**Kick-off: 33 kV drop-out fuse cutout**

Rural utilities need a fuse for each phase of their 33 kV overhead lines. When the fuse link melts, the holder must drop open by itself and leave a gap that a lineman can see from the ground. He must also be able to open it, close it, and lift the holder off for a new link, all from the ground with a hook stick. In service the holder must not come off by itself.

**Electrical.** 50 Hz, 100 A continuous, network faults up to 8 kA, lightning impulse 170 kV. Creepage from either live end to the mounting: 20 mm per kilovolt of line voltage, so 660 mm.

**Fits to.**
- NEMA type B crossarm bracket, one M12 or half-inch bolt
- M10 cable lugs, line and load
- IEEE C37.42 button-head link for 100 A: button 19 mm, sheath 10 mm, cable 5 mm. Steady pull on the link stays below 44 N.
- Hook stick whose prong needs a 25 mm clear opening

**Handling.**
- At most 16 kg, since one person lifts it up the pole
- At most 720 mm long when closed, loose cable not counted, to stay clear of the conductors below
- Opening by hand takes no more than 200 N at the stick
- It must close when the stick brings the holder's top in 15 mm off to either side
- A slammed closing can push 267 N down through the holder. It must stay latched.

**Environment.** Outdoors in rain, ice, sun and dirt, left alone for years between faults, then expected to work first time.

**Making.** We make overhead-line hardware and plan 20,000 a year. Press tools pay at that volume. Assembly is by hand with simple jigs, so nothing may depend on adjustment by a skilled fitter. Fired ceramics, if used, vary by 3% in length from piece to piece.

**Design reasoning**

**What the brief comes down to**

Three cases size this product. Closed, it carries 100 A for years and then a fault of up to 8 kA. Releasing, a link that may carry only 44 N must let go of a much stronger latch. Falling, the holder swings down and is stopped dead. I estimate that knock at 90 to 145 N m, and it sizes the hinge end.

**1. One insulator, held in the middle**

Two posts on a steel base would also insulate both ends. But the contacts would then line up only as well as two posts and a bolted base allow. One body with a live end at each side of a central mounting keeps both contacts on one piece.

Each shed with its gap gives about 83 mm of creepage, and the plain lengths add about 50 mm. Seven sheds a side give 630 mm, which is too little. Eight give about 710 mm. At 20 mm pitch the body is 524 mm long and the closed cutout 640 mm. A 30 mm pitch would make it 780 mm, over the limit.

The body is glazed porcelain, which neither sun nor hot fuse gas can char. A polymer body would be lighter, but 16 kg leaves room for porcelain.

**2. Steel set in a body that varies by 3%**

Clamping bands would use up creepage length. Instead, forged S355 inserts are cemented into sockets in the side of the body. A jig sets the end inserts 480 mm apart. A 3% spread over that length is ±7.2 mm, or ±3.6 mm at each end. The socket is 21 mm long and the insert 12 mm thick, which leaves 4.5 mm on each side. The sockets widen toward the floor and the inserts have waists, so the cement locks by shape.

The centre insert's blade is cranked 20°. The cutout then leans, and the holder's own weight pulls it outward.

**3. A tube that blows downward only**

Venting at both ends would blow gas into the top contact. A solid cap closes the top against gas and rain, and the bottom stays open. The 12.7 mm bore takes the 10 mm sheath. The liner, polyester yarn in gassing epoxy, is 2.15 mm thick. A 4 mm wall of glass and epoxy is wound over it.

**4. A weak link that holds a strong latch**

The link's cable comes out at the bottom. A latch at the top would need a rod along the whole 453 mm tube, so the release sits at the hinge. The holder stands on a trunnion through a toggle pin, which lies 9.5 mm outside the line from cap to pivots. The top contact's 135 N therefore always tries to fold it, with 135 N × 9.5 mm = 1.3 N m.

A sprung flipper hooks two teeth over a catch on the bottom ferrule and keeps the toggle straight. The taut cable holds the flipper. When the link melts, the flipper flies and the toggle folds. The toggle pin stands 47 mm above the pivots, and 24 mm after the trunnion has turned 45°, a drop of 23 mm. The cap needs about 8 mm: 2.6 mm to leave its socket and 5.6 mm while the contact follows it.

The flipper spring is 1.5 mm stainless wire. It gives about 0.29 N m, or 8 N at the fork 36 mm from its pin.

**5. A top contact that also latches**

The top contact is a 1.9 mm strip of hard copper with a pressed socket, 17 mm across at the rim. A coil spring presses it down from a stainless hood: 13 N/mm × 9.5 mm = 124 N. The strip's own set brings this to about 135 N. The cap's 30° cone bears all round the rim, which shares out the fault current. A flat contact would need a separate latch.

**6. Finding the way in from the ground**

A bent 7.9 mm rod forms two hooks. At the mouth they leave 20 mm on each side of the 30 mm ferrule, at the throat 1.5 mm. A lip behind the ferrule stands 1.5 mm clear. It stops a slammed holder, and the socket alone does the centring.

At the bottom, 11.4 mm pivots drop into open 12 mm pockets behind flared prongs. Half collars on the trunnion run inside guards on the hinge until the holder hangs open, and only then can it be lifted out.

**7. Current past the moving joints**

Pivots that have stood for years make poor contacts. Two cams on the trunnion therefore wipe onto two beryllium-copper fingers, each pressing with about 70 N. The fingers total 34 mm², but only 22 mm² beside their rivet holes, where they carry 4.5 A/mm². A stainless leaf presses behind them. At each end one plated strip runs from the contact to the lug, so no current has to cross a bolted frame joint.

**Making, at 20,000 a year**

- Insulator: turned, with sockets routed before firing. Needs round roots.
- Inserts: drop forged, drilled, galvanised. Need 7° draft.
- Hood, contacts, leaf, terminals, hook support, flipper: stamped from sheet. Need stock gauges and proper bend radii.
- Hook rod: six bends of one 12 mm radius, welded to its support, then galvanised.
- Hinge, ferrules, trunnion: investment cast in CuAl10 bronze, which doesn't rust. The pull ring, guards and stops come out of the mould. Cutting is left to pin and rivet holes, threads and the top ferrule's neck.
- Cap: turned from brass hexagon bar, silvered.
- Tube and liner: wound, then notched in a closed jig.
- Springs: coiled.
- Bought: fuse link, M10 carriage bolts with nuts and washers, M8 cable bolt, spring pins, rivets.

The carriage bolts' square necks sit in the terminals, so each nut needs one spanner.

**Assembly**

1. Cement the end inserts, then the centre insert.
2. Rivet lower contact and leaf to the hinge. Peg and bolt it to the bottom insert with the lower terminal.
3. Rivet hood, spring, top contact and top terminal together. Bolt them to the top insert with the welded hooks.
4. Fit the terminal bolts.
5. Bond and pin both ferrules to the tube.
6. Pin on the trunnion, then flipper and spring.
7. Fit link, cap and cable bolt. Hang the holder in and close it.

**Check against the brief**

| Target | Verdict |
|---|---|
| 100 A continuous | To be tested for temperature rise |
| 8 kA fault | To be tested |
| 170 kV impulse | Likely missed. The inserts stand only about 223 mm apart along the body, though an arc must also pass round it. At roughly 0.5 kV/mm, 170 kV needs about 340 mm. The shortest path round the sheds is only about 295 mm. A 25 mm shed pitch would add about 30 mm and make the closed cutout 710 mm long. Wider sheds must add the rest, and the weight must then be checked again |
| Creepage 660 mm | Met, about 710 mm, or 700 mm on a body 1.5% short |
| 16 kg | Met, 14 kg |
| 720 mm closed | Met, 640 mm |
| Bracket, lugs | Met: 13.5 mm hole, M10 studs |
| Link fit | Met: 19 mm button on a 13 mm neck bore, 10 mm sheath in 12.7 mm, 5 mm cable in a 5.5 mm fork |
| Link pull below 44 N | Estimated 37 N, to be tested |
| 25 mm stick opening | Met: ring 33 mm, lifting band about 27 mm |
| Pull up to 200 N | About 140 N, rising to 170 N as the contact lifts, with friction at 0.2. To be tested |
| Closing 15 mm off | Met, 20 mm |
| 267 N slam | 2.5 N m at the toggle, about 68 N on the teeth. It also adds roughly 28 N to the link's steady 37 N, so about 65 N for an instant. To be tested, as a link that breaks lets the holder drop. If links break, the teeth must pull on a shorter arm about the flipper's pin |
| Drops open, visible gap | About 380 mm along the body. The drop is to be tested with aged, dirty joints |
| Holder stays on | Guards hold it from closed to 120° open, beyond that only its weight. To be tested under recoil and bounce off the stop. If it jumps out, the pockets must be deeper |
| Weather | To be tested |
| 20,000 a year, hand assembly | Met: no step needs adjustment |

**Trade-offs that stay open**

- The falling holder is not braked. The hinge ears, toggle pin and porcelain round the sockets take the knock. Their stresses at 145 N m still need a sum, and drop tests must prove them.
- Friction uses up much of the folding moment. What is left with aged joints needs working out. If too little, the toggle pin must move outward, which also raises the pull on the link.
- If the cap touched its socket at one point only, a fault's peak could lift the contact with nearly its full force. The rim must therefore be round and clean. The drawing still lacks a roundness limit.

design.py (build123d, millimetres) builds the pieces and their assembly, and ends with product, the parts list, where each made piece names the folder of its shop programs. Its other words: bodies: what moves as one, the first standing still; joins: how the copies of a body hold; joints: a tree, each at 0 in the pose drawn; after: joints that move first; holds_by: the pair that keeps a setting, or hand, or load; stops: copies that meet at the end of a range; followers: pushed along until they touch; springs: their two ends; cables: drawn only; order: each copy with the way it comes from, and how far; show: about six seconds of the product at work; stands: false if it is held, hung or bolted down; mounted: what a wall, door or bench holds; in_place: wound, tied or threaded where it sits; limbs: a latch, tab or flap that bends as part of its piece; yearly: how many are made in a year; spec: the ratings, loads, sizes and flows of such a product; turn: leaves its place by turning; tools: tool points with their payload. Part 1 of 2:

FILE: design.py
"""Pairs are (x, z): x runs along the insulator toward the hinge, z from the insulator toward the tube."""
from math import cos, radians, sin, tan

from build123d import *


FOOT = (Align.CENTER, Align.CENTER, Align.MIN)
HEAD = (Align.CENTER, Align.CENTER, Align.MAX)


def turned(point, angle, about=(0, 0)):
    """A point given from `about`, after turning the way the holder opens."""
    c, s = cos(radians(angle)), sin(radians(angle))
    return about[0] + point[0] * c + point[1] * s, about[1] - point[0] * s + point[1] * c


def between(start, end, share):
    return tuple(a + share * (b - a) for a, b in zip(start, end))


# Insulator, from its middle
INSULATOR_L, CORE_R, NECK_R = 524, 35, 38.5
MIDDLE_L, MIDDLE_R = 80, 47.5
TOP_ROOT_R, TOP_END_R, BOTTOM_R = 43, 39, 46
SHEDS, SHED_FIRST, SHED_PITCH = 8, 58.5, 20  # on each side of the middle
SHED_R, SHED_TIP, SHED_ROOT = 72, 6, 12
SOCKET_X, FLAT_L = 240, 45
END_SOCKET, CENTRE_SOCKET = (21, 28, -26), (27, 34, -10)  # size along x and y at the mouth, and floor
SOCKET_R, DOVETAIL = 7, 2  # oblong and wider at the floor, so the cement can neither turn nor pull out
CEMENT_TOP, CEMENT_BOTTOM, CEMENT_CENTRE = 36.5, 42.5, 45  # level of each fill, and of the flats round the end sockets

# Forged inserts, from the insulator's axis
DRAFT = 7
INSERT_START, INSERT_WAIST, SHANK_START, SHANK_WAIST = -22, -4, -6, 14  # the waists key into the cement
WINGS_W, WINGS_L, WINGS_T = 28, 42, 8  # keep the centre insert from turning in its cement
INSERT_T, INSERT_W, PADDLE_T, PADDLE_W, PADDLE_Z, INSERT_END = 12, 20, 9, 34, 73, 105
PADDLE_X = PADDLE_T - INSERT_T / 2
BOLT_Z, BOLT_HOLE = 87, 11
PEGS = [(-8.5, -8), (8.5, 8)]  # z and y from the bolt; they line up top contact, hooks and hinge on the paddles
PEG_D, PEG_HOLE, PEG_H, CONTACT_PEG_H = 5, 5.5, 2.5, 1.1  # the holes allow for the zinc
SHANK_D, BLADE_W, BLADE_ROOT, BLADE_KNEE, BLADE_L, TILT = 22, 40, 50, 66, 70, 20
MOUNT_HOLE = 13.5  # NEMA type B crossarm bracket, M12 or 1/2 in bolt
MOUNT = turned((0, BLADE_L - 20), TILT, (0, BLADE_KNEE))
BLADE_TIP = turned((0, BLADE_L), TILT, (0, BLADE_KNEE))

# Places in the product
AXIS_Z = BLADE_TIP[1]
TUBE_Z = AXIS_Z + 200
TOP = (-SOCKET_X - INSERT_T / 2, AXIS_Z + BOLT_Z)  # the top insert's seat
PIVOT = (291, AXIS_Z + 162)
TUBE_TOP = -182

# Top contact group, from TOP; strips are given by their middle lines
CONTACT_T, CONTACT_W, CONTACT_R, CONTACT_DROP, CONTACT_KNEE = 1.9, 36, 3.5, 31, 49
SEAT_Z, BOSS_D, BOSS_H = TUBE_Z - TOP[1], 10, 3.5  # the cap's socket, and the bosses inside the spring's end coils
HOOD_T, HOOD_W, HOOD_H, HOOD_L, HOOD_R, HOOD_CORNER, HOOD_Z = 1.52, 50, 24, 158, 3, 7, 64
HOOD_X = -CONTACT_T - HOOD_T / 2
HOOD_PATH = [(HOOD_H - HOOD_T / 2, -(HOOD_W - HOOD_T) / 2), (0, -(HOOD_W - HOOD_T) / 2),
             (0, (HOOD_W - HOOD_T) / 2), (HOOD_H - HOOD_T / 2, (HOOD_W - HOOD_T) / 2)]
TOP_RIVET_Z, RIVET_D, RIVET_HOLE = 23, 5, 5.1
SPRING_WIRE, SPRING_D, SPRING_COILS, SPRING_FREE = 2.8, 23, 5, 40.5
CONTACT_SET = 0.5  # degrees; spring and contact press the cap with 135 N and follow it for 5.5 mm
TERMINAL_T, TERMINAL_W, TERMINAL_R, TERMINAL_NOSE, CORNER = 4.76, 36, 5, 13, 3
TERMINAL_X = HOOD_X - (HOOD_T + TERMINAL_T) / 2
TOP_STUD = (-48, -19.5)
TOP_TERMINAL_PATH = [(-66, TOP_STUD[1]), (TERMINAL_X, TOP_STUD[1]), (TERMINAL_X, 46)]
PAD_Z = TOP_STUD[1] - (TERMINAL_T + CONTACT_T) / 2  # the contact runs on up the terminal, so the lug lies right on it
CONTACT_PATH = [(TOP_TERMINAL_PATH[0][0], PAD_Z)] + [(x - CONTACT_T / 2, z) for x, z in [
    (0, PAD_Z), (0, CONTACT_KNEE), (CONTACT_DROP, 95), (CONTACT_DROP, SEAT_Z + 13), (17, 158)]]
FERRULE_D = 30
SUPPORT_T, SUPPORT_W, SUPPORT_R, HANG_HOLE = 4.76, 28, 8, 6
SUPPORT_X = PADDLE_T + SUPPORT_T / 2
LIP_GAP, OVERTRAVEL = 1.5, 0.18  # mm and degrees; the socket alone centres the cap, the lip stops a slammed holder
LIP_Z = SEAT_Z - (FERRULE_D + SUPPORT_T) / 2 - LIP_GAP
SUPPORT_PATH = [(SUPPORT_X, -14.5), (SUPPORT_X, 54), (65, LIP_Z), (82, LIP_Z)]
LIP_W, LIP_ROOT = 18, between(*SUPPORT_PATH[1:3], 0.85)  # narrowed to lie between the rod's bends
HOOK_D, HOOK_R = 7.938, 12
MOUTH_Y, THROAT_Y = 39, 20.5  # the hooks gather the holder and centre it within 1.5 mm
HOOK_HALF = [(33, MOUTH_Y, 148), (67, MOUTH_Y, 155), (71, THROAT_Y, SEAT_Z + 5),
             (74, THROAT_Y, LIP_Z - (SUPPORT_T + HOOK_D) / 2)]
HOOK_PATH = HOOK_HALF + [(x, -y, z) for x, y, z in reversed(HOOK_HALF)]

# Hinge group, from PIVOT
SWING, HANG, FOLD, FLIP = 170, 145, 45, 70  # the holder's travel, where it hangs, and the travels of toggle and flipper
FOLLOW, LIFT = 5, 2.5  # degrees of the top contact's travel, down and up
PIVOT_D, POCKET_D = 11.4, 12
HINGE_X, HINGE_BOLT_Z = SOCKET_X + PADDLE_X - PIVOT[0], TOP[1] - PIVOT[1]
PLATE_T, HINGE_REAR, HINGE_FRONT = 10, -87, -18
EAR_Y, EAR_T, RIB_T, STOP_Y = 24, 7, 1.5, 20  # they catch the falling holder with 90 to 145 N m
CAST_R, BLEND_R = 0.8, 0.5  # inside corners of the castings
PRONG_X, PRONG_Z, EAR_FRONT, EAR_END = -37, 9, 14, 25
FLARE = [(-8, -EAR_Y), (PRONG_X - 1, -EAR_Y), (PRONG_X - 1, -EAR_Y - 5.5)]  # x, y; leads the trunnion in
NOTCH_W, NOTCH_L = 21, 26  # lets the lifting band pass
EAR = [(HINGE_X, HINGE_REAR, 0), (HINGE_X + 12, HINGE_REAR, 0), (-30, -62, 15), (EAR_END, -4, 3), (EAR_END, 6, 8),
       (19, EAR_FRONT, 4), (PRONG_X, EAR_FRONT, 2), (PRONG_X, PRONG_Z, 2), (-19, PRONG_Z, 5), (-12, 1.5, 5), (-2, 5.5, 0),
       (5, -3.5, 0), (-3, -12, 8), (-13, -13, 20), (-29, HINGE_FRONT, 20), (HINGE_X, HINGE_FRONT, 0)]  # x, z, radius
PANEL = [(HINGE_X + 3, -60, 2), (15, 1, 2), (0, 1, 0), (HINGE_X + 3, -12, 0)]  # the thin field inside each ear's rib
CAM, CAM_R, CAM_Y = (-13, -4), 12, 19  # the cams load the lower contact's fingers, which urge them open
COLLAR_R, GUARD_R = 14.7, 15  # half collars run inside guards: the holder leaves its pockets only when it hangs
GUARD = [(-13, -13.5), (-13, -20), (3, -20), (3, -11)]
COLLAR_END, HORN_ANGLE = 12, 30  # degrees; each collar starts at a horn, which meets the stop
STOP = [(GUARD_R + 0.5, 0), (GUARD_R + 0.5, -13), (EAR_END - 0.5, -3.5), (EAR_END - 0.5, 0)]
FINGER_T, LEAF_T, LEAF_R, FINGER_W, FINGER_SET = 1.9, 0.76, 3.5, 9, 4.5  # each finger presses with 70 N
FINGER_Y, FINGER_RIVET_Z, FINGER_RIVET_D, FINGER_HOLE = (NOTCH_W + FINGER_W) / 2, -37, 3, 3.1
FINGER_X, FINGER_Z = HINGE_X + PLATE_T + FINGER_T / 2, CAM[1] - CAM_R - FINGER_T / 2
LEAF_X, LEAF_Z = FINGER_X + (FINGER_T + LEAF_T) / 2, FINGER_Z - (FINGER_T + LEAF_T) / 2
LOWER_STUD = (3.5, -102)
LOWER_TERMINAL_X = FINGER_X + (FINGER_T + TERMINAL_T) / 2
LOWER_TERMINAL_PATH = [(LOWER_TERMINAL_X, HINGE_BOLT_Z + 14), (LOWER_TERMINAL_X, LOWER_STUD[1]),
                       (20, LOWER_STUD[1]), (33, -76)]
LOWER_PAD_Z = LOWER_STUD[1] - (TERMINAL_T + FINGER_T) / 2  # one strip from cams to lug: the hinge carries no current
FINGER_PATH = [(LOWER_STUD[0] + 14, LOWER_PAD_Z), (FINGER_X, LOWER_PAD_Z), (FINGER_X, FINGER_Z), (CAM[0] + 3, FINGER_Z)]
LEAF_PATH = [(LEAF_X, -54), (LEAF_X, LEAF_Z), (CAM[0] + 1, LEAF_Z)]

# Toggle, from PIVOT
TOGGLE, EYE_R, TRUNNION_W, PIVOTS_L, PLAY = (-47, 13), 7.5, 14, 63, 0.5
TOGGLE_PIN_D, TOGGLE_HOLE, RUNNING_HOLE = 6, 6.1, 5.3
BORE_Z = TUBE_Z - PIVOT[1]
LUG_R, LUGS_W, BOTTOM_FERRULE_L = 7.5, 24, 31.5
BACK_Z = TOGGLE[1] + EYE_R + PLAY  # the ferrule's back stops the toggle both ways
CATCH_Z, CATCH_T, TOOTH_H = 14, 4, 4
FLIPPER_T, FLIPPER_W, FLIPPER_R, HUB_R, WEB_X, HEEL_Z = 1.52, 18, 1.6, 7.5, 7.5, -11.5
TONGUE_W = FLIPPER_W - 2 * (FLIPPER_T + FLIPPER_R)
TIP_Z, TIP_L, TIP_ANGLE, TIP_R, FORK_W, FORK_L = 32, 13, 60, 3, 5.5, 8  # the fork takes cables to 5 mm
FLIPPER_KNEE = (WEB_X + FLIPPER_T / 2, TIP_Z)
FLIPPER_PATH = [(FLIPPER_KNEE[0], HEEL_Z), FLIPPER_KNEE, turned((0, TIP_L), -TIP_ANGLE, FLIPPER_KNEE)]
TOOTH_Z = CATCH_Z + CATCH_T + 0.3
FLANGE = [(WEB_X - FLIPPER_R, -HUB_R, 0), (-HUB_R, -HUB_R, HUB_R), (-HUB_R, TOOTH_Z, 0.3),
          (-HUB_R - TOOTH_H, TOOTH_Z, 1), (-HUB_R - TOOTH_H, 23, 2), (WEB_X - FLIPPER_R, 26, 0)]  # x, z, radius
ANVIL_X = turned((WEB_X, HEEL_Z), FLIP)[0]  # where the flipper's heel lands
STUD, STUD_ANGLE, STUD_BOSS_D, STUD_BOSS_L, STUD_D, STUD_L = (-19, -33), 30, 18, 13, 8, 16
COIL_WIRE, COIL_R, COIL_PITCH, COIL_FREE = 1.5, 5.5, 1.55, 105  # 8 N at the fork, and 2.7 N at the end of its stroke
LEG_ANGLES = (4, 10)  # splay of the legs on flipper and trunnion
LEG_KNEE, LEG_TOE, LEG_R = 4, 15, 3  # the legs toe in, so their tips bear well inside web and anvil
COIL_ANGLE = 8.5 * 360 - sum(LEG_ANGLES)
COIL_L = COIL_PITCH * COIL_ANGLE / 360
LEGS = [(reach - (COIL_R + COIL_WIRE / 2) * cos(radians(a))) / sin(radians(a))
        for reach, a in zip((WEB_X, -ANVIL_X), LEG_ANGLES)]
LEG_PATHS = [[(*turned((side * COIL_R, along), side * a), side * (toe - COIL_L / 2))  # x, z and y of root, knee and tip
              for along, toe in ((0, 0), (LEG_KNEE, 0), (leg, (leg - LEG_KNEE) * tan(radians(LEG_TOE))))]
             for side, a, leg in zip((1, -1), LEG_ANGLES, LEGS)]

# Fuse holder, upright from the tube's top end, with the pull ring toward +x
TUBE_D, TUBE_L, FERRULE_BORE = 25, 453, 25.3
LINER_D, BORE_D = 17, 12.7
FERRULE_DEPTH, SHOULDER_H, NECK_H, NECK_BORE, BAND_D, BAND_L = 35, 5, 23, 13, 31.5, 10
THREAD_D, THREAD_PITCH, RELIEF_W, RELIEF_D, CHAMFER = 22, 1.5, 3.15, 19.8, 1
RING, RING_R, RING_WIRE = (56, -36), 19.5, 6
WEB, WEB_T, WEB_RIM = [(11, 0), (42, -23), (37, -FERRULE_DEPTH), (11, -FERRULE_DEPTH)], 5, 2.5
PIN_D, PIN_L, PIN_BOSS_R = 4, 18, 4.5
PINS = [(13, -18), (-13, -28), (13, -427)]  # they lie in notches of the tube's wall, clear of the liner
PIN_NOTCH_D = 4.6  # takes up the castings' spread; the ferrules' epoxy fills the rest
BOTTOM_PIN = (TUBE_TOP - PINS[2][1] - PIVOT[0], BORE_Z + PINS[2][0])  # the last of them, from PIVOT
BUTTON_D, BUTTON_T, SHEATH_D, SHEATH_L, CABLE_D = 19, 2, 10, 130, 5  # IEEE C37.42 link for 100 A
ELEMENT_D, ELEMENT_L, TURN_R, TURN_T = 2, 30, 6.6, 4
CAP_AF, CAP_D, CAP_SKIRT, CAP_DEPTH, CAP_RELIEF_D, CROWN_D, CROWN_FLAT = 25.4, 27.5, 17, 14, 22.4, 20, 8
CROWN_SLOPE = tan(radians(30))  # the crown bears all round the socket's rim, which shares out a fault's current
CROWN_H, LATCH_DEPTH = (CROWN_SLOPE * (d - CROWN_FLAT) / 2 for d in (CROWN_D, BOSS_D + 2 * BOSS_H))
CAP_Z = NECK_H + BUTTON_T - CAP_DEPTH
CAP_H = TUBE_TOP - CAP_Z - (TOP[0] + CONTACT_DROP - LATCH_DEPTH)

# Fasteners
BOLT_D, BOLT_HEAD_D, BOLT_NECK = 10, 22, 4  # the short square neck ends inside the terminal
WASHER_T, PLAIN_WASHER_T = 2.2, 2
BOLT_PLAIN = {30: 7, 35: 9, 40: 14}  # unthreaded length, by the bolt's length
FRAME_BOLT_L, HINGE_BOLT_L, TERMINAL_BOLT_L = 35, 40, 30  # the terminal bolts are M10 studs for cable lugs


def rounded(corners):
    """A face from (x, y, radius) corners."""
    with BuildSketch() as face:
        Polygon(*[c[:2] for c in corners], align=None)
        for x, y, radius in corners:
            if radius:
                fillet(face.vertices().sort_by_distance((x, y))[0], radius)
    return face.sketch


def strip(path, thick, radius, width, corners=(0, 0)):
    """A strip bent along a middle line, with corner radii at its two ends."""
    with BuildPart() as bent:
        with BuildSketch(Plane.XZ):
            with BuildLine():
                FilletPolyline(*path, radius=radius + thick / 2)
            trace(line_width=thick)
        extrude(amount=width / 2, both=True)
        for (x, z), corner in zip((path[0], path[-1]), corners):
            if corner:
                fillet(bent.faces().sort_by_distance((x, 0, z))[0].edges().sort_by(SortBy.LENGTH)[:2], corner)
    return bent.part


def slab(corners, width, radius):
    """A side outline made `width` wide, with rounded rims."""
    with BuildPart() as solid:
        with BuildSketch(Plane.XZ):
            add(rounded(corners))
        extrude(amount=width / 2, both=True)
        fillet(solid.faces().filter_by(Axis.Y).edges(), radius)
    return solid.part


def across(x, z, y=0):
    """A place whose z runs along the insulator, toward its top end."""
    return Location((x, y, z), (0, -90, 0))


def pegs(x, z=0):
    return Locations(*[across(x, z + dz, y) for dz, y in PEGS])


def socket(thick, wide, floor):
    half = [(wide / 2 + DOVETAIL, floor, SOCKET_R + 1), (wide / 2, CORE_R, SHED_R), (wide / 2, SHED_R, SOCKET_R + 1)]
    return Rot(0, 0, 90) * slab(half + [(-y, z, r) for y, z, r in reversed(half)], thick, SOCKET_R)


def fork(path, thick, radius):
    """A strip that ends in two fingers, one for each cam."""
    with BuildPart() as forked:
        add(strip(path, thick, radius, NOTCH_W + 2 * FINGER_W, (CORNER, 1)))
        with BuildSketch(Plane.YZ), Locations((0, HINGE_FRONT)):
            RectangleRounded(NOTCH_W, 2 * NOTCH_L, CORNER)
        extrude(amount=HINGE_X, mode=Mode.SUBTRACT)
        fillet(forked.edges(Select.LAST).filter_by(Axis.Z).group_by(Axis.X)[-1], 1)
        with Locations(*[across(0, FINGER_RIVET_Z, y) for y in (-FINGER_Y, FINGER_Y)]):
            Hole(FINGER_HOLE / 2)
    return forked.part


def make_insulator():
    end = INSULATOR_L / 2

    def sheds(side, end_r):
        corners = [(MIDDLE_L / 2, MIDDLE_R, 7), (MIDDLE_L / 2 + 5, NECK_R, 4)]
        for n in range(SHEDS):
            x = SHED_FIRST + n * SHED_PITCH
            corners += [(x - SHED_ROOT / 2, CORE_R if n else NECK_R, 4), (x - SHED_TIP / 2, SHED_R, 3),
                        (x + SHED_TIP / 2, SHED_R, 3), (x + SHED_ROOT / 2, CORE_R if n < SHEDS - 1 else end_r, 4)]
        return [(side * x, r, radius) for x, r, radius in corners]

    with BuildPart() as insulator:
        with BuildSketch():
            add(rounded([(-end, 0, 0), (end, 0, 0), (end, BOTTOM_R, 3), *reversed(sheds(1, BOTTOM_R)),
                         *sheds(-1, TOP_ROOT_R), (-end, TOP_END_R, 7)]))
        revolve(axis=Axis.X)
        with Locations((-SOCKET_X, 0, 0), (SOCKET_X, 0, 0)):
            add(socket(*END_SOCKET), mode=Mode.SUBTRACT)
        add(Rot(180, 0, 0) * socket(*CENTRE_SOCKET), mode=Mode.SUBTRACT)
        for side, level in (-1, CEMENT_TOP), (1, CEMENT_BOTTOM):
            with BuildSketch(Plane.XZ), Locations((side * end, level)):
                RectangleRounded(2 * FLAT_L, 30, 10, align=(Align.CENTER, Align.MIN))
            extrude(amount=BOTTOM_R, both=True, mode=Mode.SUBTRACT)
    return insulator.part


def make_end_insert(drilled=True):
    half = [(INSERT_W / 2, INSERT_START, 5), (INSERT_W / 2, INSERT_WAIST - 8, 6), (INSERT_W / 2 - 3, INSERT_WAIST, 6),
            (INSERT_W / 2, INSERT_WAIST + 8, 6), (INSERT_W / 2, PADDLE_Z - 14, 10), (PADDLE_W / 2, PADDLE_Z, 10),
            (PADDLE_W / 2, INSERT_END, 5)]
    with BuildPart() as insert:
        with BuildSketch(Plane.YZ):
            add(rounded(half + [(-y, z, r) for y, z, r in reversed(half)]))
        extrude(amount=INSERT_T / 2, taper=DRAFT)
        fillet(insert.faces().sort_by(Axis.X)[-1].edges(), 2)
        mirror(about=Plane.YZ)
        with BuildSketch(Plane.XZ):  # the flattened paddle
            add(rounded([(PADDLE_X, PADDLE_Z - 2, 4), (INSERT_T, PADDLE_Z - 20, 0), (INSERT_T, INSERT_END + 1, 0),
                         (PADDLE_X, INSERT_END + 1, 0)]))
        extrude(amount=PADDLE_W, both=True, mode=Mode.SUBTRACT)
        if drilled:
            with Locations(across(0, BOLT_Z)):
                Hole(BOLT_HOLE / 2)
            with pegs(0, BOLT_Z):
                Hole(PEG_HOLE / 2)
    return insert.part


def make_centre_insert(drilled=True):
    r = SHANK_D / 2
    middle = [(-r / 2, BLADE_ROOT - 5), (-r / 2, BLADE_KNEE + r / 2 * sin(radians(TILT)) / (1 + cos(radians(TILT)))),
              turned((-r / 2, 5), TILT, BLADE_TIP)]
    with BuildPart() as insert:
        with BuildSketch(Plane.YZ.offset(BLADE_TIP[0])):
            half = [(r + 5, BLADE_ROOT - 2, 5), (BLADE_W / 2, BLADE_KNEE + 8, 20), (BLADE_W / 2, BLADE_TIP[1], 10)]
            add(rounded(half + [(-y, z, radius) for y, z, radius in reversed(half)]))
        extrude(amount=-BLADE_TIP[0] - r - 1, taper=DRAFT)
        add(strip(middle, r, SHANK_D, 2 * BLADE_W), mode=Mode.INTERSECT)
        with BuildSketch(Plane.YZ):  # round shank
            add(rounded([(0, SHANK_START, 0), (r - 0.5, SHANK_START + 2, 3), (r - 0.5, SHANK_WAIST - 8, 6),
                         (r - 3.5, SHANK_WAIST, 6), (r - 0.5, SHANK_WAIST + 8, 6), (r - 0.5, BLADE_ROOT + 8, 6),
                         (0, BLADE_KNEE, 0)]))
        revolve(axis=Axis.Z)
        with BuildPart() as wings:
            with BuildSketch(Plane.YZ), Locations((0, SHANK_START + 4)):
                RectangleRounded(WINGS_W, WINGS_L, 4, align=(Align.CENTER, Align.MIN))
            extrude(amount=WINGS_T / 2, taper=DRAFT)
            fillet(wings.faces().sort_by(Axis.X)[-1].edges(), 1.5)
            mirror(about=Plane.YZ)
        if drilled:
            with Locations(Location((MOUNT[0], 0, MOUNT[1]), (0, 90 + TILT, 0))):
                Hole(MOUNT_HOLE / 2)
    return insert.part


def make_cement(insert, sizes, level):
    with BuildPart() as cement:
        add(socket(*sizes))
        split(bisect_by=Plane.XY.offset(level), keep=Keep.BOTTOM)
        add(insert, mode=Mode.SUBTRACT)
    return cement.part


def make_hood():
    with BuildPart() as hood:
        add(strip(HOOD_PATH, HOOD_T, HOOD_R, HOOD_L, (HOOD_CORNER, HOOD_CORNER)), rotation=(90, 0, 0))
        for x, mode in (HOOD_T / 2, Mode.ADD), (-HOOD_T / 2, Mode.SUBTRACT):  # boss for the spring
            with Locations(across(x, SEAT_Z - HOOD_Z)):
                Cone(BOSS_D / 2, BOSS_D / 2 + BOSS_H, BOSS_H, align=HEAD, mode=mode)
        for z, d in (0, BOLT_HOLE), (TOP_RIVET_Z, RIVET_HOLE):
            with Locations(across(0, z - HOOD_Z)):
                Hole(d / 2)
    return hood.part


def make_top_contact():
    with BuildPart() as contact:
        add(strip(CONTACT_PATH, CONTACT_T, CONTACT_R, CONTACT_W, (TERMINAL_NOSE, TERMINAL_NOSE)))
        for x, d, mode in (CONTACT_DROP - CONTACT_T, BOSS_D - 0.2, Mode.ADD), (CONTACT_DROP, BOSS_D, Mode.SUBTRACT):
            with Locations(across(x, SEAT_Z)):  # the cap's socket; its wall thins as it is stretched
                Cone(d / 2 + BOSS_H, d / 2, BOSS_H, align=FOOT, mode=mode)
        for x, mode in (0, Mode.ADD), (-CONTACT_T, Mode.SUBTRACT):  # half-sheared pegs
            with pegs(x):
                Cylinder(PEG_D / 2, CONTACT_PEG_H, align=HEAD, mode=mode)
        for place, d in (Pos(TOP_STUD[0], 0, PAD_Z), BOLT_HOLE), (across(0, 0), BOLT_HOLE), (across(0, TOP_RIVET_Z), RIVET_HOLE):
            with Locations(place):
                Hole(d / 2)
    return contact.part


def make_backup_spring():
    with BuildPart() as spring:
        Cylinder(SPRING_D / 2, CONTACT_DROP, align=FOOT)
        Hole(SPRING_D / 2 - SPRING_WIRE)
    return spring.part


def make_hook_support():
    with BuildPart() as support:
        add(strip([*SUPPORT_PATH[:2], LIP_ROOT], SUPPORT_T, SUPPORT_R, SUPPORT_W, (CORNER, 0)))
        add(strip([LIP_ROOT, *SUPPORT_PATH[2:]], SUPPORT_T, SUPPORT_R, LIP_W))
        for side, mode in (-1, Mode.ADD), (1, Mode.SUBTRACT):  # half-sheared pegs
            with pegs(SUPPORT_X + side * SUPPORT_T / 2):
                Cylinder(PEG_D / 2, PEG_H, align=FOOT, mode=mode)
        for z, d in (0, BOLT_HOLE), (TOP_RIVET_Z, HANG_HOLE):
            with Locations(across(0, z)):
                Hole(d / 2)
    return support.part


def make_hook_rod():
    with BuildPart() as rod:
        with BuildLine() as path:
            FilletPolyline(*HOOK_PATH, radius=HOOK_R)
        with BuildSketch(Plane(HOOK_PATH[0], z_dir=Vector(HOOK_PATH[1]) - Vector(HOOK_PATH[0]))):
            Circle(HOOK_D / 2)
        sweep(path=path.wire())
    return rod.part


def make_top_terminal():
    with BuildPart() as terminal:
        add(strip(TOP_TERMINAL_PATH, TERMINAL_T, TERMINAL_R, TERMINAL_W, (TERMINAL_NOSE, CORNER)))
        with Locations((TOP_STUD[0], 0, TOP_STUD[1]), (TERMINAL_X, 0, 0)):
            Box(BOLT_HOLE, BOLT_HOLE, BOLT_HOLE, mode=Mode.SUBTRACT)
        with Locations(across(0, TOP_RIVET_Z)):
            Hole(RIVET_HOLE / 2)
    return terminal.part


def make_lower_terminal():
    with BuildPart() as terminal:
        add(strip(LOWER_TERMINAL_PATH, TERMINAL_T, TERMINAL_R, TERMINAL_W, (CORNER, CORNER)))
        with Locations((LOWER_STUD[0], 0, LOWER_STUD[1]), (LOWER_TERMINAL_X, 0, HINGE_BOLT_Z)):
            Box(BOLT_HOLE, BOLT_HOLE, BOLT_HOLE, mode=Mode.SUBTRACT)
    return terminal.part


def make_hinge(drilled=True):
    plate, beyond = HINGE_X + PLATE_T, 30
    between_ears = [(plate, HINGE_REAR - 1, 0), (plate, beyond, 0), (beyond, beyond, 0), (beyond, HINGE_REAR - 1, 0)]
    with BuildPart() as hinge:
        with BuildSketch(Plane.XZ):
            add(rounded(EAR))
            Circle(POCKET_D / 2, mode=Mode.SUBTRACT)
        extrude(amount=EAR_Y + EAR_T + RIB_T)
        fillet(hinge.faces().sort_by(Axis.Y)[0].edges(), 1)
        add(slab(between_ears, 2 * EAR_Y, CAST_R), mode=Mode.SUBTRACT)
        with Locations((0, -EAR_Y - EAR_T - RIB_T, 0)):
            add(slab(PANEL, 2 * RIB_T, CAST_R), mode=Mode.SUBTRACT)
        with BuildSketch():
            Polygon(*FLARE, align=None)
        extrude(amount=beyond, mode=Mode.SUBTRACT)
        with BuildSketch(Plane.XZ.offset(STOP_Y)):
            Polygon(*GUARD, align=None)
            Circle(GUARD_R, mode=Mode.SUBTRACT)
            Polygon(*STOP, align=None)
        extrude(amount=EAR_Y - STOP_Y)
        mirror(about=Plane.XZ)
        with BuildSketch(Plane.YZ.offset(HINGE_X)), Locations((0, HINGE_FRONT)):
            RectangleRounded(NOTCH_W, 2 * NOTCH_L, CORNER)
        extrude(amount=PLATE_T, mode=Mode.SUBTRACT)
        with pegs(HINGE_X, HINGE_BOLT_Z):
            Cylinder(PEG_D / 2, PEG_H, align=FOOT)
        with Locations(across(HINGE_X, HINGE_BOLT_Z)):
            Hole(BOLT_HOLE / 2)
        if drilled:
            with Locations(*[across(HINGE_X, FINGER_RIVET_Z, y) for y in (-FINGER_Y, FINGER_Y)]):
                Hole(FINGER_HOLE / 2)
    return hinge.part


def make_lower_contact():
    with BuildPart() as contact:
        add(fork(FINGER_PATH, FINGER_T, LEAF_R + LEAF_T))
        with Locations(across(0, HINGE_BOLT_Z), (LOWER_STUD[0], 0, LOWER_PAD_Z)):
            Hole(BOLT_HOLE / 2)
    return contact.part


def make_backup_leaf():
    return fork(LEAF_PATH, LEAF_T, LEAF_R)


def make_fuse_tube(notched=True):
    with BuildPart() as tube:
        Cylinder(TUBE_D / 2, TUBE_L, align=HEAD)
        Hole(LINER_D / 2)
        if notched:
            with Locations(Plane.XZ), Locations(*PINS):
                Hole(PIN_NOTCH_D / 2)
    return tube.part


def make_liner():
    with BuildPart() as liner:
        Cylinder(LINER_D / 2, TUBE_L, align=HEAD)
        Hole(BORE_D / 2)
    return liner.part


def make_top_ferrule(stock=0):
    """Ferrule and pull ring; its neck seats the link's button. With stock on the neck, it is the casting."""
    with BuildPart() as ferrule:
        with Locations((0, 0, -FERRULE_DEPTH)):
            Cylinder(FERRULE_D / 2, FERRULE_DEPTH + SHOULDER_H, align=FOOT)
        fillet(ferrule.edges().sort_by(Axis.Z)[-1], 2)
        Cylinder(THREAD_D / 2 + stock, NECK_H + stock, align=FOOT)
        if stock:
            fillet(ferrule.edges(Select.NEW), CAST_R)
        else:
            chamfer(ferrule.edges().sort_by(Axis.Z)[-1], CHAMFER)
            with BuildSketch(Plane.XY.offset(SHOULDER_H)):
                Circle(FERRULE_D / 2)
                Circle(RELIEF_D / 2, mode=Mode.SUBTRACT)
            extrude(amount=RELIEF_W, mode=Mode.SUBTRACT)
        with BuildSketch(Plane.XZ):  # web with a raised rim
            web = Polygon(*WEB, align=None)
        extrude(amount=WEB_T / 2 - 1, both=True)
        with BuildSketch(Plane.XZ):
            add(web)
            offset(amount=-WEB_RIM, mode=Mode.SUBTRACT)
        extrude(amount=WEB_T / 2, both=True)
        fillet(ferrule.edges(Select.NEW), BLEND_R)
        with Locations(Plane.XZ):
            with Locations(RING):
                Torus(RING_R, RING_WIRE / 2)
            fillet(ferrule.edges(Select.NEW), BLEND_R)
            with Locations(*PINS[:2]):
                Cylinder(PIN_BOSS_R, PIN_L)
                fillet(ferrule.edges(Select.NEW), BLEND_R)
        with Locations((0, 0, -FERRULE_DEPTH)):  # band round the mouth
            Cylinder(BAND_D / 2, BAND_L, align=FOOT)
        fillet(ferrule.edges(Select.NEW), BLEND_R)
        if not stock:
            with Locations(Plane.XZ), Locations(*PINS[:2]):
                Hole(PIN_D / 2)
        Cylinder(FERRULE_BORE / 2, FERRULE_DEPTH, align=HEAD, mode=Mode.SUBTRACT)
        Hole(NECK_BORE / 2)
    return ferrule.part


def make_cap():
    with BuildPart() as cap:
        with BuildSketch(Plane.XZ):
            Polygon((THREAD_D / 2, 0), (CAP_D / 2 - CHAMFER, 0), (CAP_D / 2, CHAMFER), (CAP_D / 2, CAP_SKIRT - 2 * CHAMFER),
                    (CAP_D / 2 - 2 * CHAMFER, CAP_SKIRT), (CROWN_D / 2, CAP_SKIRT), (CROWN_D / 2, CAP_H - CROWN_H),
                    (CROWN_FLAT / 2, CAP_H), (0, CAP_H), (0, CAP_DEPTH), (CAP_RELIEF_D / 2, CAP_DEPTH),
                    (CAP_RELIEF_D / 2, CAP_DEPTH - RELIEF_W), (THREAD_D / 2, CAP_DEPTH - RELIEF_W), align=None)
        revolve(axis=Axis.Z)
        with BuildSketch():
            RegularPolygon(CAP_AF / 2, 6, major_radius=False)
        extrude(amount=CAP_H, mode=Mode.INTERSECT)
    return cap.part


def make_bottom_ferrule(drilled=True):
    start = TOGGLE[0] - LUG_R
    end = start + BOTTOM_FERRULE_L
    with BuildPart() as ferrule:
        with BuildSketch(Plane.XZ):  # lugs
            with Locations(TOGGLE):
                Circle(LUG_R)
                Rectangle(2 * LUG_R, BORE_Z - TOGGLE[1], align=(Align.CENTER, Align.MIN))
        extrude(amount=LUGS_W / 2, both=True)
        with Locations((TOGGLE[0], 0, BACK_Z)):
            Box(2 * LUG_R, TRUNNION_W + 2 * PLAY, FERRULE_D, align=HEAD, mode=Mode.SUBTRACT)
        with BuildSketch(Plane.XZ):  # back and catch
            add(rounded([(start, BACK_Z, 0), (end, BACK_Z, 3), (end + 7, CATCH_Z, 3), (-HUB_R, CATCH_Z, 0.5),
                         (-HUB_R, CATCH_Z + CATCH_T, 0.5), (end + 9, CATCH_Z + CATCH_T, 3), (end, BACK_Z + CATCH_T, 0),
                         (end, BORE_Z, 0), (start, BORE_Z, 0)]))
        extrude(amount=FLIPPER_W / 2, both=True)
        fillet(ferrule.edges(Select.NEW), BLEND_R)
        with Locations(Plane.XZ), Locations(BOTTOM_PIN):
            Cylinder(PIN_BOSS_R, PIN_L)
        with Locations(across(end, BORE_Z)):
            Cylinder(FERRULE_D / 2, BOTTOM_FERRULE_L, align=FOOT)
            fillet(ferrule.edges(Select.NEW), BLEND_R)
            Hole(FERRULE_BORE / 2)
        if drilled:
            for place, d in (BOTTOM_PIN, PIN_D), (TOGGLE, TOGGLE_HOLE):
                with Locations(Plane.XZ), Locations(place):
                    Hole(d / 2)
    return ferrule.part


STUD_SEAT = Location((STUD[0], 0, STUD[1]), (0, 90 + STUD_ANGLE, 0))


def make_trunnion(drilled=True):
    heel = turned((-LUG_R + PLAY, EYE_R + PLAY), -FOLD, TOGGLE)  # meets the ferrule when the toggle has folded
    corner, toe, inner, root = (turned(p, STUD_ANGLE, STUD) for p in ((0, -13), (0, 16), (-STUD_BOSS_L, -9), (-STUD_BOSS_L, 16)))
    reach = (3 * CAM_R, 0)
    with BuildSketch() as horn:
        Polygon((0, 0), turned(reach, -SWING), turned(reach, -SWING - HORN_ANGLE), align=None)
        with Locations(CAM):
            Circle(CAM_R, mode=Mode.INTERSECT)
    with BuildSketch() as collar:
        with Locations(Rot(0, 0, 90)):
            Circle(COLLAR_R)
        Polygon((0, 0), *[turned(reach, -angle) for angle in (COLLAR_END, 90, SWING)], align=None, mode=Mode.SUBTRACT)
        fillet(collar.vertices().sort_by(Axis.X)[-1], CORNER)  # leads in under the guard
        add(horn.sketch)
    with BuildPart() as trunnion:
        with BuildSketch(Plane.XZ):  # cams
            add(collar.sketch)
            Circle(HUB_R)
            with Locations(CAM):
                Circle(CAM_R)
        extrude(amount=CAM_Y, both=True)
        with BuildSketch(Plane.XZ):
            with BuildLine():
                Polyline(corner, toe, (CAM_R, toe[1]), (CAM_R, CATCH_Z - 1), (-17, CATCH_Z - 1),
                         (-25, BACK_Z), (-29, BACK_Z), (-41, BACK_Z - 3), (TOGGLE[0] - 4, BACK_Z - 3), heel)
                ThreePointArc(heel, (-54, -24), corner)
            make_face()
            with BuildLine():
                FilletPolyline(inner, root, (-34, 4), (-54, 9), radius=3)
                ThreePointArc((-54, 9), (-50.5, -22), inner)
            make_face(mode=Mode.SUBTRACT)
            with Locations(TOGGLE):
                Circle(EYE_R)
        extrude(amount=TRUNNION_W / 2, both=True)
        fillet(trunnion.edges(Select.NEW), CAST_R)
        Cylinder(PIVOT_D / 2, PIVOTS_L, rotation=(90, 0, 0))
        fillet(trunnion.edges(Select.NEW), CAST_R)
        with BuildSketch(Plane.XZ):  # collars and horns run between the ears
            add(collar.sketch)
        extrude(amount=EAR_Y - PLAY, both=True)
        fillet(trunnion.edges(Select.NEW), BLEND_R)
        with BuildSketch(), Locations((ANVIL_X + CAM_R, 0)):  # room for the flipper
            RectangleRounded(2 * CAM_R, FLIPPER_W + 2 * PLAY, BLEND_R)
        extrude(amount=2 * CAM_R, both=True, mode=Mode.SUBTRACT)
        with Locations(STUD_SEAT):
            Cylinder(STUD_BOSS_D / 2, STUD_BOSS_L, align=HEAD)
            if drilled:
                Cylinder(STUD_D / 2, STUD_BOSS_L, align=HEAD, mode=Mode.SUBTRACT)
                Cone(STUD_D / 2, STUD_D / 2 + CHAMFER, CHAMFER, align=HEAD, mode=Mode.SUBTRACT)
        if drilled:
            for place, d in ((0, 0), RUNNING_HOLE), (TOGGLE, TOGGLE_HOLE):
                with Locations(Plane.XZ), Locations(place):
                    Hole(d / 2)
    return trunnion.part


def make_flipper():
    side, root = (FLIPPER_W - FLIPPER_T) / 2, FLANGE[0][0]
    channel = [(root - 1, -side), (FLIPPER_KNEE[0], -side), (FLIPPER_KNEE[0], side), (root - 1, side)]
    with BuildPart() as flipper:
        with Locations(Location((0, 0, (FLANGE[0][1] + FLANGE[-1][1]) / 2), (90, 0, 0))):
            add(strip(channel, FLIPPER_T, FLIPPER_R, FLANGE[-1][1] - FLANGE[0][1]))
        split(bisect_by=Plane.YZ.offset(root))
        with BuildSketch(Plane.XZ.offset(side), Plane.XZ.offset(-side)):  # flanges with the latch teeth
            add(rounded(FLANGE))
            Circle(RUNNING_HOLE / 2, mode=Mode.SUBTRACT)
        extrude(amount=FLIPPER_T / 2, both=True)
        add(strip(FLIPPER_PATH, FLIPPER_T, TIP_R, TONGUE_W))
        with BuildSketch(Location((FLIPPER_PATH[-1][0], 0, FLIPPER_PATH[-1][1]), (0, 90 - TIP_ANGLE, 0))):
            SlotOverall(2 * FORK_L, FORK_W)  # fork for the link's cable
        extrude(amount=FLIPPER_T, both=True, mode=Mode.SUBTRACT)
    return flipper.part


def make_flipper_spring():
    with BuildPart() as spring:
        with Locations(Plane.XZ):
            Cylinder(COIL_R + COIL_PITCH / 2, COIL_L + COIL_PITCH)
            Hole(COIL_R - COIL_PITCH / 2)
        for leg in LEG_PATHS:
            root, knee, tip = (Vector(x, y, z) for x, z, y in leg)
            with BuildLine() as path:
                FilletPolyline(root, knee, tip, radius=LEG_R)
            with BuildSketch(Plane(root, z_dir=knee - root)):
                Circle(COIL_WIRE / 2)
            sweep(path=path.wire())
    return spring.part


def make_fuse_link():
    """Button, element, arc sheath and the cable as far as the tube's mouth."""
    with BuildPart() as link:
        Cylinder(BUTTON_D / 2, BUTTON_T, align=FOOT)
        Cylinder(SHEATH_D / 2, SHEATH_L, align=HEAD)
        with Locations((0, 0, -ELEMENT_L)):  # the element lies in the hollow arc sheath
            Cylinder(SHEATH_D / 2 - 1, SHEATH_L, align=HEAD, mode=Mode.SUBTRACT)
            Cylinder(ELEMENT_D / 2, ELEMENT_L, align=HEAD)
        with Locations((0, 0, -2 * ELEMENT_L)):
            Cylinder(CABLE_D / 2, NECK_H + TUBE_L - 2 * ELEMENT_L, align=HEAD)
    return link.part


def make_cable_turn():
    """The turn of the link's cable that the cable bolt clamps."""
    with BuildPart() as turn:
        Torus(TURN_R, CABLE_D / 2)
        Cylinder(TURN_R + CABLE_D, TURN_T, mode=Mode.INTERSECT)
    return turn.part


def make_carriage_bolt(length):
    with BuildPart() as bolt:  # ISO 8678
        with BuildSketch(Plane.XZ):
            with BuildLine():
                Polyline((0, 5), (0, -length), (BOLT_D / 2 - 1, -length), (BOLT_D / 2, 1 - length),
                         (BOLT_D / 2, -BOLT_PLAIN[length]), (4.5, -BOLT_PLAIN[length]), (4.5, 0), (BOLT_HEAD_D / 2, 0))
                TangentArc((0, 5), (BOLT_HEAD_D / 2, 0), tangent=(1, 0))
            make_face()
        revolve(axis=Axis.Z)
        Box(BOLT_D, BOLT_D, BOLT_NECK, align=HEAD)
    return bolt.part


def make_nut():
    with BuildPart() as nut:  # ISO 4032
        Cylinder(9.3, 8.4, align=FOOT)
        chamfer(nut.edges().filter_by(GeomType.CIRCLE), 1.2)
        with BuildSketch():
            RegularPolygon(8, 6, major_radius=False)
        extrude(amount=8.4, mode=Mode.INTERSECT)
        Hole(BOLT_D / 2)
    return nut.part


def make_lock_washer():
    with BuildPart() as washer:  # DIN 127 B, pressed flat
        Cylinder(9.05, WASHER_T, align=FOOT)
        Hole(5.1)
        with Locations(Location((9, 0, WASHER_T / 2), (30, 0, 0))):
            Box(9, 0.5, 4 * WASHER_T, mode=Mode.SUBTRACT)
    return washer.part


def make_plain_washer():
    with BuildPart() as washer:  # ISO 7089
        Cylinder(10, PLAIN_WASHER_T, align=FOOT)
        Hole(5.25)
    return washer.part


def make_cable_bolt():
    with BuildPart() as bolt:  # DIN 6921
        with BuildSketch():
            RegularPolygon(6.5, 6, major_radius=False)
        extrude(amount=8.1)
        Cylinder(9, 1.2, align=FOOT)
        with Locations((0, 0, 1.2)):
            Cone(9, 6.5, 1.1, align=FOOT)
        Cylinder(STUD_D / 2, STUD_L, align=HEAD)
    return bolt.part


def make_ferrule_pin():
    with BuildPart() as pin:  # ISO 8752
        Cylinder(PIN_D / 2, PIN_L)
        chamfer(pin.edges().filter_by(GeomType.CIRCLE), 0.4)
        Hole(PIN_D / 2 - 0.8)
        with Locations((0, -PIN_D / 2, 0)):
            Box(0.5, PIN_D, PIN_L, mode=Mode.SUBTRACT)
    return pin.part


def make_rivet(d, grip):
    with BuildPart() as rivet:
        with BuildSketch(Plane.XZ):
            with BuildLine():
                TangentArc((0, 0.6 * d), (0.875 * d, 0), tangent=(1, 0))
                Polyline((0.875 * d, 0), (d / 2, 0), (d / 2, -grip), (0.875 * d, -grip))
                TangentArc((0, -grip - 0.6 * d), (0.875 * d, -grip), tangent=(1, 0))
                Line((0, 0.6 * d), (0, -grip - 0.6 * d))
            make_face()
        revolve(axis=Axis.Z)
    return rivet.part


def at_top(x, z, y=0):
    return [TOP[0] + x, y, TOP[1] + z]


def at_pivot(x, z, y=0):
    return [PIVOT[0] + x, y, PIVOT[1] + z]

TOP_GRIP, FINGER_GRIP, PIVOTS_GRIP = TERMINAL_T + HOOD_T + CONTACT_T, PLATE_T + FINGER_T + LEAF_T, PIVOTS_L + 0.2

if __name__ == "__main__":
    top, pivot, holder = Location(at_top(0, 0)), Location(at_pivot(0, 0)), across(TUBE_TOP, TUBE_Z)
    sockets = [Location((x, 0, AXIS_Z)) for x in (-SOCKET_X, SOCKET_X)]
    centre = Location((0, 0, AXIS_Z), (180, 0, 0))
    frame_bolts = [top * across(-TOP_GRIP, 0),
                   pivot * Location((LOWER_TERMINAL_X + TERMINAL_T / 2, 0, HINGE_BOLT_Z), (0, 90, 0))]
    studs = [place * Pos(x, 0, z + TERMINAL_T / 2) for place, (x, z) in ((top, TOP_STUD), (pivot, LOWER_STUD))]
    grips = [TOP_GRIP + PADDLE_T + SUPPORT_T, TERMINAL_T + FINGER_T + PLATE_T + PADDLE_T,
             *[TERMINAL_T + thick + PLAIN_WASHER_T for thick in (CONTACT_T, FINGER_T)]]
    seats = [bolt * Location((0, 0, -grip), (180, 0, 0)) for bolt, grip in zip(frame_bolts + studs, grips)]
    fingers = [pivot * Pos(0, y, 0) for y in (-FINGER_Y, FINGER_Y)]
    end_insert, centre_insert = make_end_insert(), make_centre_insert()
    assembly = Compound(children=[
        Location((0, 0, AXIS_Z)) * make_insulator(),  # Insulator-1
        *[place * end_insert for place in sockets],  # End insert
        centre * centre_insert,  # Centre insert-1
        sockets[0] * make_cement(end_insert, END_SOCKET, CEMENT_TOP),  # Top cement-1
        sockets[1] * make_cement(end_insert, END_SOCKET, CEMENT_BOTTOM),  # Bottom cement-1
        centre * make_cement(centre_insert, CENTRE_SOCKET, CEMENT_CENTRE),  # Centre cement-1
        top * Pos(HOOD_X, 0, HOOD_Z) * make_hood(),  # Hood-1
        top * make_top_contact(),  # Top contact-1
        top * across(CONTACT_DROP - CONTACT_T, SEAT_Z) * make_backup_spring(),  # Backup spring-1
        top * make_top_terminal(),  # Top terminal-1
        top * across(-TOP_GRIP, TOP_RIVET_Z) * make_rivet(RIVET_D, TOP_GRIP),  # Hood rivet-1
        top * make_hook_support(),  # Hook support-1
        top * make_hook_rod(),  # Hook rod-1
        pivot * make_hinge(),  # Hinge-1
        pivot * make_lower_contact(),  # Lower contact-1
        pivot * make_backup_leaf(),  # Backup leaf-1
        *[place * across(HINGE_X, FINGER_RIVET_Z) * make_rivet(FINGER_RIVET_D, FINGER_GRIP) for place in fingers],  # Hinge rivet
        pivot * make_lower_terminal(),  # Lower terminal-1
        frame_bolts[0] * make_carriage_bolt(FRAME_BOLT_L),  # Frame bolt-1
        frame_bolts[1] * make_carriage_bolt(HINGE_BOLT_L),  # Hinge bolt-1
        *[place * make_carriage_bolt(TERMINAL_BOLT_L) for place in studs],  # Terminal bolt
        *[place * Pos(0, 0, -PLAIN_WASHER_T) * make_plain_washer() for place in seats[2:]],  # Plain washer
        *[place * make_lock_washer() for place in seats],  # Lock washer
        *[place * Pos(0, 0, WASHER_T) * make_nut() for place in seats],  # Nut
        holder * make_fuse_tube(),  # Fuse tube-1
        holder * make_liner(),  # Liner-1
        holder * make_top_ferrule(),  # Top ferrule-1
        holder * Pos(0, 0, NECK_H) * make_fuse_link(),  # Fuse link-1
        holder * Pos(0, 0, CAP_Z) * make_cap(),  # Cap-1
        pivot * make_bottom_ferrule(),  # Bottom ferrule-1
        *[holder * Location((x, 0, z), (90, 0, 0)) * make_ferrule_pin() for x, z in PINS],  # Ferrule pin
        pivot * make_trunnion(),  # Trunnion-1
        Location(at_pivot(*TOGGLE, -LUGS_W / 2), (90, 0, 0)) * make_rivet(TOGGLE_PIN_D, LUGS_W),  # Toggle pin-1
        pivot * make_flipper(),  # Flipper-1
        pivot * make_flipper_spring(),  # Flipper spring-1
        Location(at_pivot(0, 0, -PIVOTS_GRIP / 2), (90, 0, 0)) * make_rivet(RIVET_D, PIVOTS_GRIP),  # Flipper pin-1
        pivot * STUD_SEAT * Pos(0, 0, TURN_T / 2) * make_cable_turn(),  # Cable turn-1
        pivot * STUD_SEAT * Pos(0, 0, TURN_T) * make_cable_bolt(),  # Cable bolt-1
    ])

UP, DOWN, FRONT, BACK, SIDE = [-1, 0, 0], [1, 0, 0], [0, 0, 1], [0, 0, -1], [0, 1, 0]  # as it hangs on the pole
STUD_OUT = [cos(radians(STUD_ANGLE)), 0, -sin(radians(STUD_ANGLE))]
CABLE_X, TURN, TAIL = WEB_X + FLIPPER_T + CABLE_D / 2, turned((TURN_T / 2, 0), STUD_ANGLE, STUD), (111, 28)


def carriage_bolt(length):
    return {"bought": f"short-neck carriage bolt M10 x {length}, ISO 8678, class 8.8, hot-dip galvanised",
            "material": "zinc steel", "finish": "zinc steel", "grams": 11 + length / 2,
            "threads": [{"male": True, "d": BOLT_D, "pitch": 1.5, "from": [0, 0, -length], "to": [0, 0, -BOLT_PLAIN[length]]}]}


def made(folder, material, finish, **more):
    return {"folder": folder, "material": material, "finish": finish, **more}


def bronze(folder, finish="#c6a574 bronze", **more):
    return made(folder, "bronze CuAl10", finish, **more)


def put(way, travel, *copies):
    return {"put": list(copies), "from": way, "travel": travel}


def cap_thread(male, start, end):
    return [{"male": male, "d": THREAD_D, "pitch": THREAD_PITCH, "from": [0, 0, start], "to": [0, 0, end]}]


product = {
    "name": "33 kV drop-out fuse cutout",
    "yearly": 20000,
    "pieces": {
        "Insulator": made("insulator", "porcelain", "#a9b0b4 glaze"),
        "End insert": made("end_insert", "structural steel S355", "zinc steel"),
        "Centre insert": made("centre_insert", "structural steel S355", "zinc steel"),
        "Top cement": made("top_cement", "cement", "#55564f cement"),
        "Bottom cement": made("bottom_cement", "cement", "#55564f cement"),
        "Centre cement": made("centre_cement", "cement", "#55564f cement"),
        "Hood": made("hood", "stainless steel 304", "stainless steel"),
        "Top contact": made("top_contact", "copper ETP", "silver"),  # C11000 H04; the backup spring gives the force
        "Backup spring": made("backup_spring", "stainless steel 304", "stainless steel"),
        "Top terminal": made("top_terminal", "copper ETP", "tin"),  # both terminals are hard-rolled
        "Lower terminal": made("lower_terminal", "copper ETP", "tin"),
        "Hook support": made("hook_support", "structural steel S355", "zinc steel"),
        "Hook rod": made("hook_rod", "structural steel S355", "zinc steel"),
        "Hinge": bronze("hinge"),
        "Lower contact": made("lower_contact", "beryllium copper", "silver"),  # mill-hardened, high-conductivity C17510
        "Backup leaf": made("backup_leaf", "stainless spring steel 301", "stainless steel"),
        "Fuse tube": made("fuse_tube", "insulation winding", "#98a1a3 paint"),  # wound glass and epoxy
        "Liner": made("liner", "insulation winding", "#c9bfa5 plastic"),  # polyester yarn in a gassing epoxy
        "Top ferrule": bronze("top_ferrule", threads=cap_thread(True, SHOULDER_H + RELIEF_W, NECK_H)),
        "Cap": made("cap", "brass C360", "silver", threads=cap_thread(False, 0, CAP_DEPTH - RELIEF_W)),
        "Bottom ferrule": bronze("bottom_ferrule"),
        "Trunnion": bronze("trunnion", "silver"),
        "Flipper": made("flipper", "stainless steel 304", "stainless steel"),
        "Flipper spring": made("flipper_spring", "stainless spring steel 301", "stainless steel"),
        "Fuse link": {"bought": "button-head expulsion fuse link, type K, 100 A, 38 kV, with its cable",
                      "material": "copper", "finish": "tin", "grams": 100},
        # The turn is no part by itself: it is the link's own cable, wrapped clockwise by hand
        "Cable turn": {"bought": f"tinned copper rope {CABLE_D} mm, the end of the fuse link's cable", "material": "copper",
                       "finish": "tin", "grams": 6},
        "Frame bolt": carriage_bolt(FRAME_BOLT_L),
        "Hinge bolt": carriage_bolt(HINGE_BOLT_L),
        "Terminal bolt": carriage_bolt(TERMINAL_BOLT_L),
        "Nut": {"bought": "ISO4032 M10", "finish": "zinc steel"},
        "Plain washer": {"bought": "ISO7089 M10", "finish": "zinc steel"},
        "Lock washer": {"bought": "spring lock washer M10, DIN 127 B, 10.2 x 18.1 x 2.2", "material": "zinc steel",
                        "finish": "zinc steel", "grams": 2.6},
        "Cable bolt": {"bought": "hex flange bolt M8 x 16, A2 stainless, DIN 6921", "material": "stainless steel 304",
                       "finish": "stainless steel", "grams": 15,
                       "threads": [{"male": True, "d": STUD_D, "pitch": 1.25, "from": [0, 0, -STUD_L], "to": [0, 0, -2.5]}]},
        "Ferrule pin": {"bought": f"slotted spring pin ISO 8752 {PIN_D} x {PIN_L}, stainless", "material": "stainless spring steel 301",
                        "finish": "stainless steel", "grams": 1},
        # The two pins' ends are spun over, so their shanks don't swell as a driven rivet's do
        **{name: {"bought": f"RIVET {d}x{grip:g}", "material": "stainless steel 304", "finish": "stainless steel"}
           for name, d, grip in (("Hood rivet", RIVET_D, TOP_GRIP), ("Hinge rivet", FINGER_RIVET_D, FINGER_GRIP),
                                 ("Toggle pin", TOGGLE_PIN_D, LUGS_W), ("Flipper pin", RIVET_D, PIVOTS_GRIP))},
    },
    "bodies": {
        "frame": ["Insulator-1"],
        "trunnion": ["Trunnion-1", "Flipper pin-1", "Flipper spring-1", "Cable turn-1", "Cable bolt-1"],
        "holder": ["Fuse tube-1", "Liner-1", "Top ferrule-1", "Bottom ferrule-1", "Cap-1", "Fuse link-1", "Toggle pin-1",
                   "Ferrule pin-1", "Ferrule pin-2", "Ferrule pin-3"],
        "flipper": ["Flipper-1"],
    },
    "joins": [
        # The cement keys into the dovetailed sockets and round the inserts rather than sticking
        *[[cement, other, "glue"] for cement, insert in (("Top cement-1", "End insert-1"), ("Bottom cement-1", "End insert-2"),
                                                         ("Centre cement-1", "Centre insert-1")) for other in (insert, "Insulator-1")],
        ["Hook rod-1", "Hook support-1", "weld"],  # MIG, before galvanising
        # The ferrules are bonded and pinned; the tube's own resin cures onto the liner
        *[["Fuse tube-1", other, "glue"] for other in ("Liner-1", "Top ferrule-1", "Bottom ferrule-1")],
        ["Ferrule pin-1", "Top ferrule-1", "press"], ["Ferrule pin-2", "Top ferrule-1", "press"],
        ["Ferrule pin-3", "Bottom ferrule-1", "press"],
    ],
    "joints": [
        # The pivots lie in open pockets; the guards keep them there until the holder hangs open, when it lifts out
        {"name": "swing", "type": "hinge", "on": "frame", "moves": "trunnion", "at": at_pivot(0, 0), "axis": SIDE,
         "range": [-OVERTRAVEL, SWING], "holds_by": ["latch", "Cap-1"]},
        {"name": "flip", "type": "hinge", "on": "trunnion", "moves": "flipper", "at": at_pivot(0, 0), "axis": SIDE,
         "range": [0, FLIP], "holds_by": "load"},  # the link's taut cable holds it until the element melts
        # The flipper's teeth hold the toggle straight by the ferrule's catch. Once they let go, backup spring and weight
        # fold it from closed, in step with the swing and not after it
        {"name": "toggle", "type": "hinge", "on": "trunnion", "moves": "holder", "at": at_pivot(*TOGGLE), "axis": SIDE,
         "range": [-FOLD, 0], "after": {"flip": FLIP, "swing": FOLD}, "holds_by": "load"},
    ],
    # The contacts are drawn loaded. With the holder open the lower one's fingers rise 2 mm
    "limbs": [{"name": "latch", "of": "Top contact-1", "at": at_top(-CONTACT_T / 2, CONTACT_KNEE), "axis": [0, -1, 0],
               "box": [[-CONTACT_T, -CONTACT_W, CONTACT_KNEE], [CONTACT_DROP + 1, CONTACT_W, CONTACT_PATH[-1][1] + 1]],
               "range": [-FOLLOW, LIFT]}],
    "followers": [{"joint": "latch", "between": ["latch", "Cap-1"], "toward": -1}],
    "stops": [
        {"joint": "swing", "at": -OVERTRAVEL, "between": ["Top ferrule-1", "Hook support-1"]},
        {"joint": "swing", "at": SWING, "between": ["Trunnion-1", "Hinge-1"]},
        {"joint": "flip", "at": 0, "between": ["Flipper-1", "Bottom ferrule-1"]},
        {"joint": "flip", "at": FLIP, "between": ["Flipper-1", "Trunnion-1"]},
        {"joint": "toggle", "at": 0, "between": ["Bottom ferrule-1", "Trunnion-1"]},
        {"joint": "toggle", "at": -FOLD, "between": ["Bottom ferrule-1", "Trunnion-1"]},
    ],
    "springs": [
        {"copy": "Backup spring-1", "from": ["frame", at_top(-CONTACT_T, SEAT_Z)],
         "to": ["latch", at_top(CONTACT_DROP - CONTACT_T, SEAT_Z)]},
        {"copy": "Flipper spring-1", "from": ["trunnion", at_pivot(*LEG_PATHS[1][-1])],
         "to": ["flipper", at_pivot(*LEG_PATHS[0][-1])]},
    ],
    # The link's own cable carries the current and holds the flipper: down the bore, through the fork, to the bolt
    "cables": [{"d": CABLE_D, "finish": "tin", "through": [
        ["holder", [TUBE_TOP + TUBE_L, 0, TUBE_Z], DOWN],
        ["flipper", at_pivot(WEB_X - 2, BORE_Z - 1), DOWN],
        ["flipper", at_pivot(CABLE_X, TIP_Z - 3), BACK],
        ["trunnion", at_pivot(CABLE_X, HEEL_Z), BACK],
        ["trunnion", at_pivot(*TURN, TURN_R)]]},
        {"d": CABLE_D, "finish": "tin", "through": [
            ["trunnion", at_pivot(*TURN, -TURN_R)],
            ["trunnion", at_pivot(CABLE_X, HEEL_Z, -TURN_R), FRONT],
            ["trunnion", at_pivot(CABLE_X, CATCH_Z, -TURN_R), FRONT],
            ["trunnion", at_pivot(CABLE_X + 9, 23, -TURN_R), DOWN],
            ["trunnion", at_pivot(*TAIL, -TURN_R), DOWN]]}],
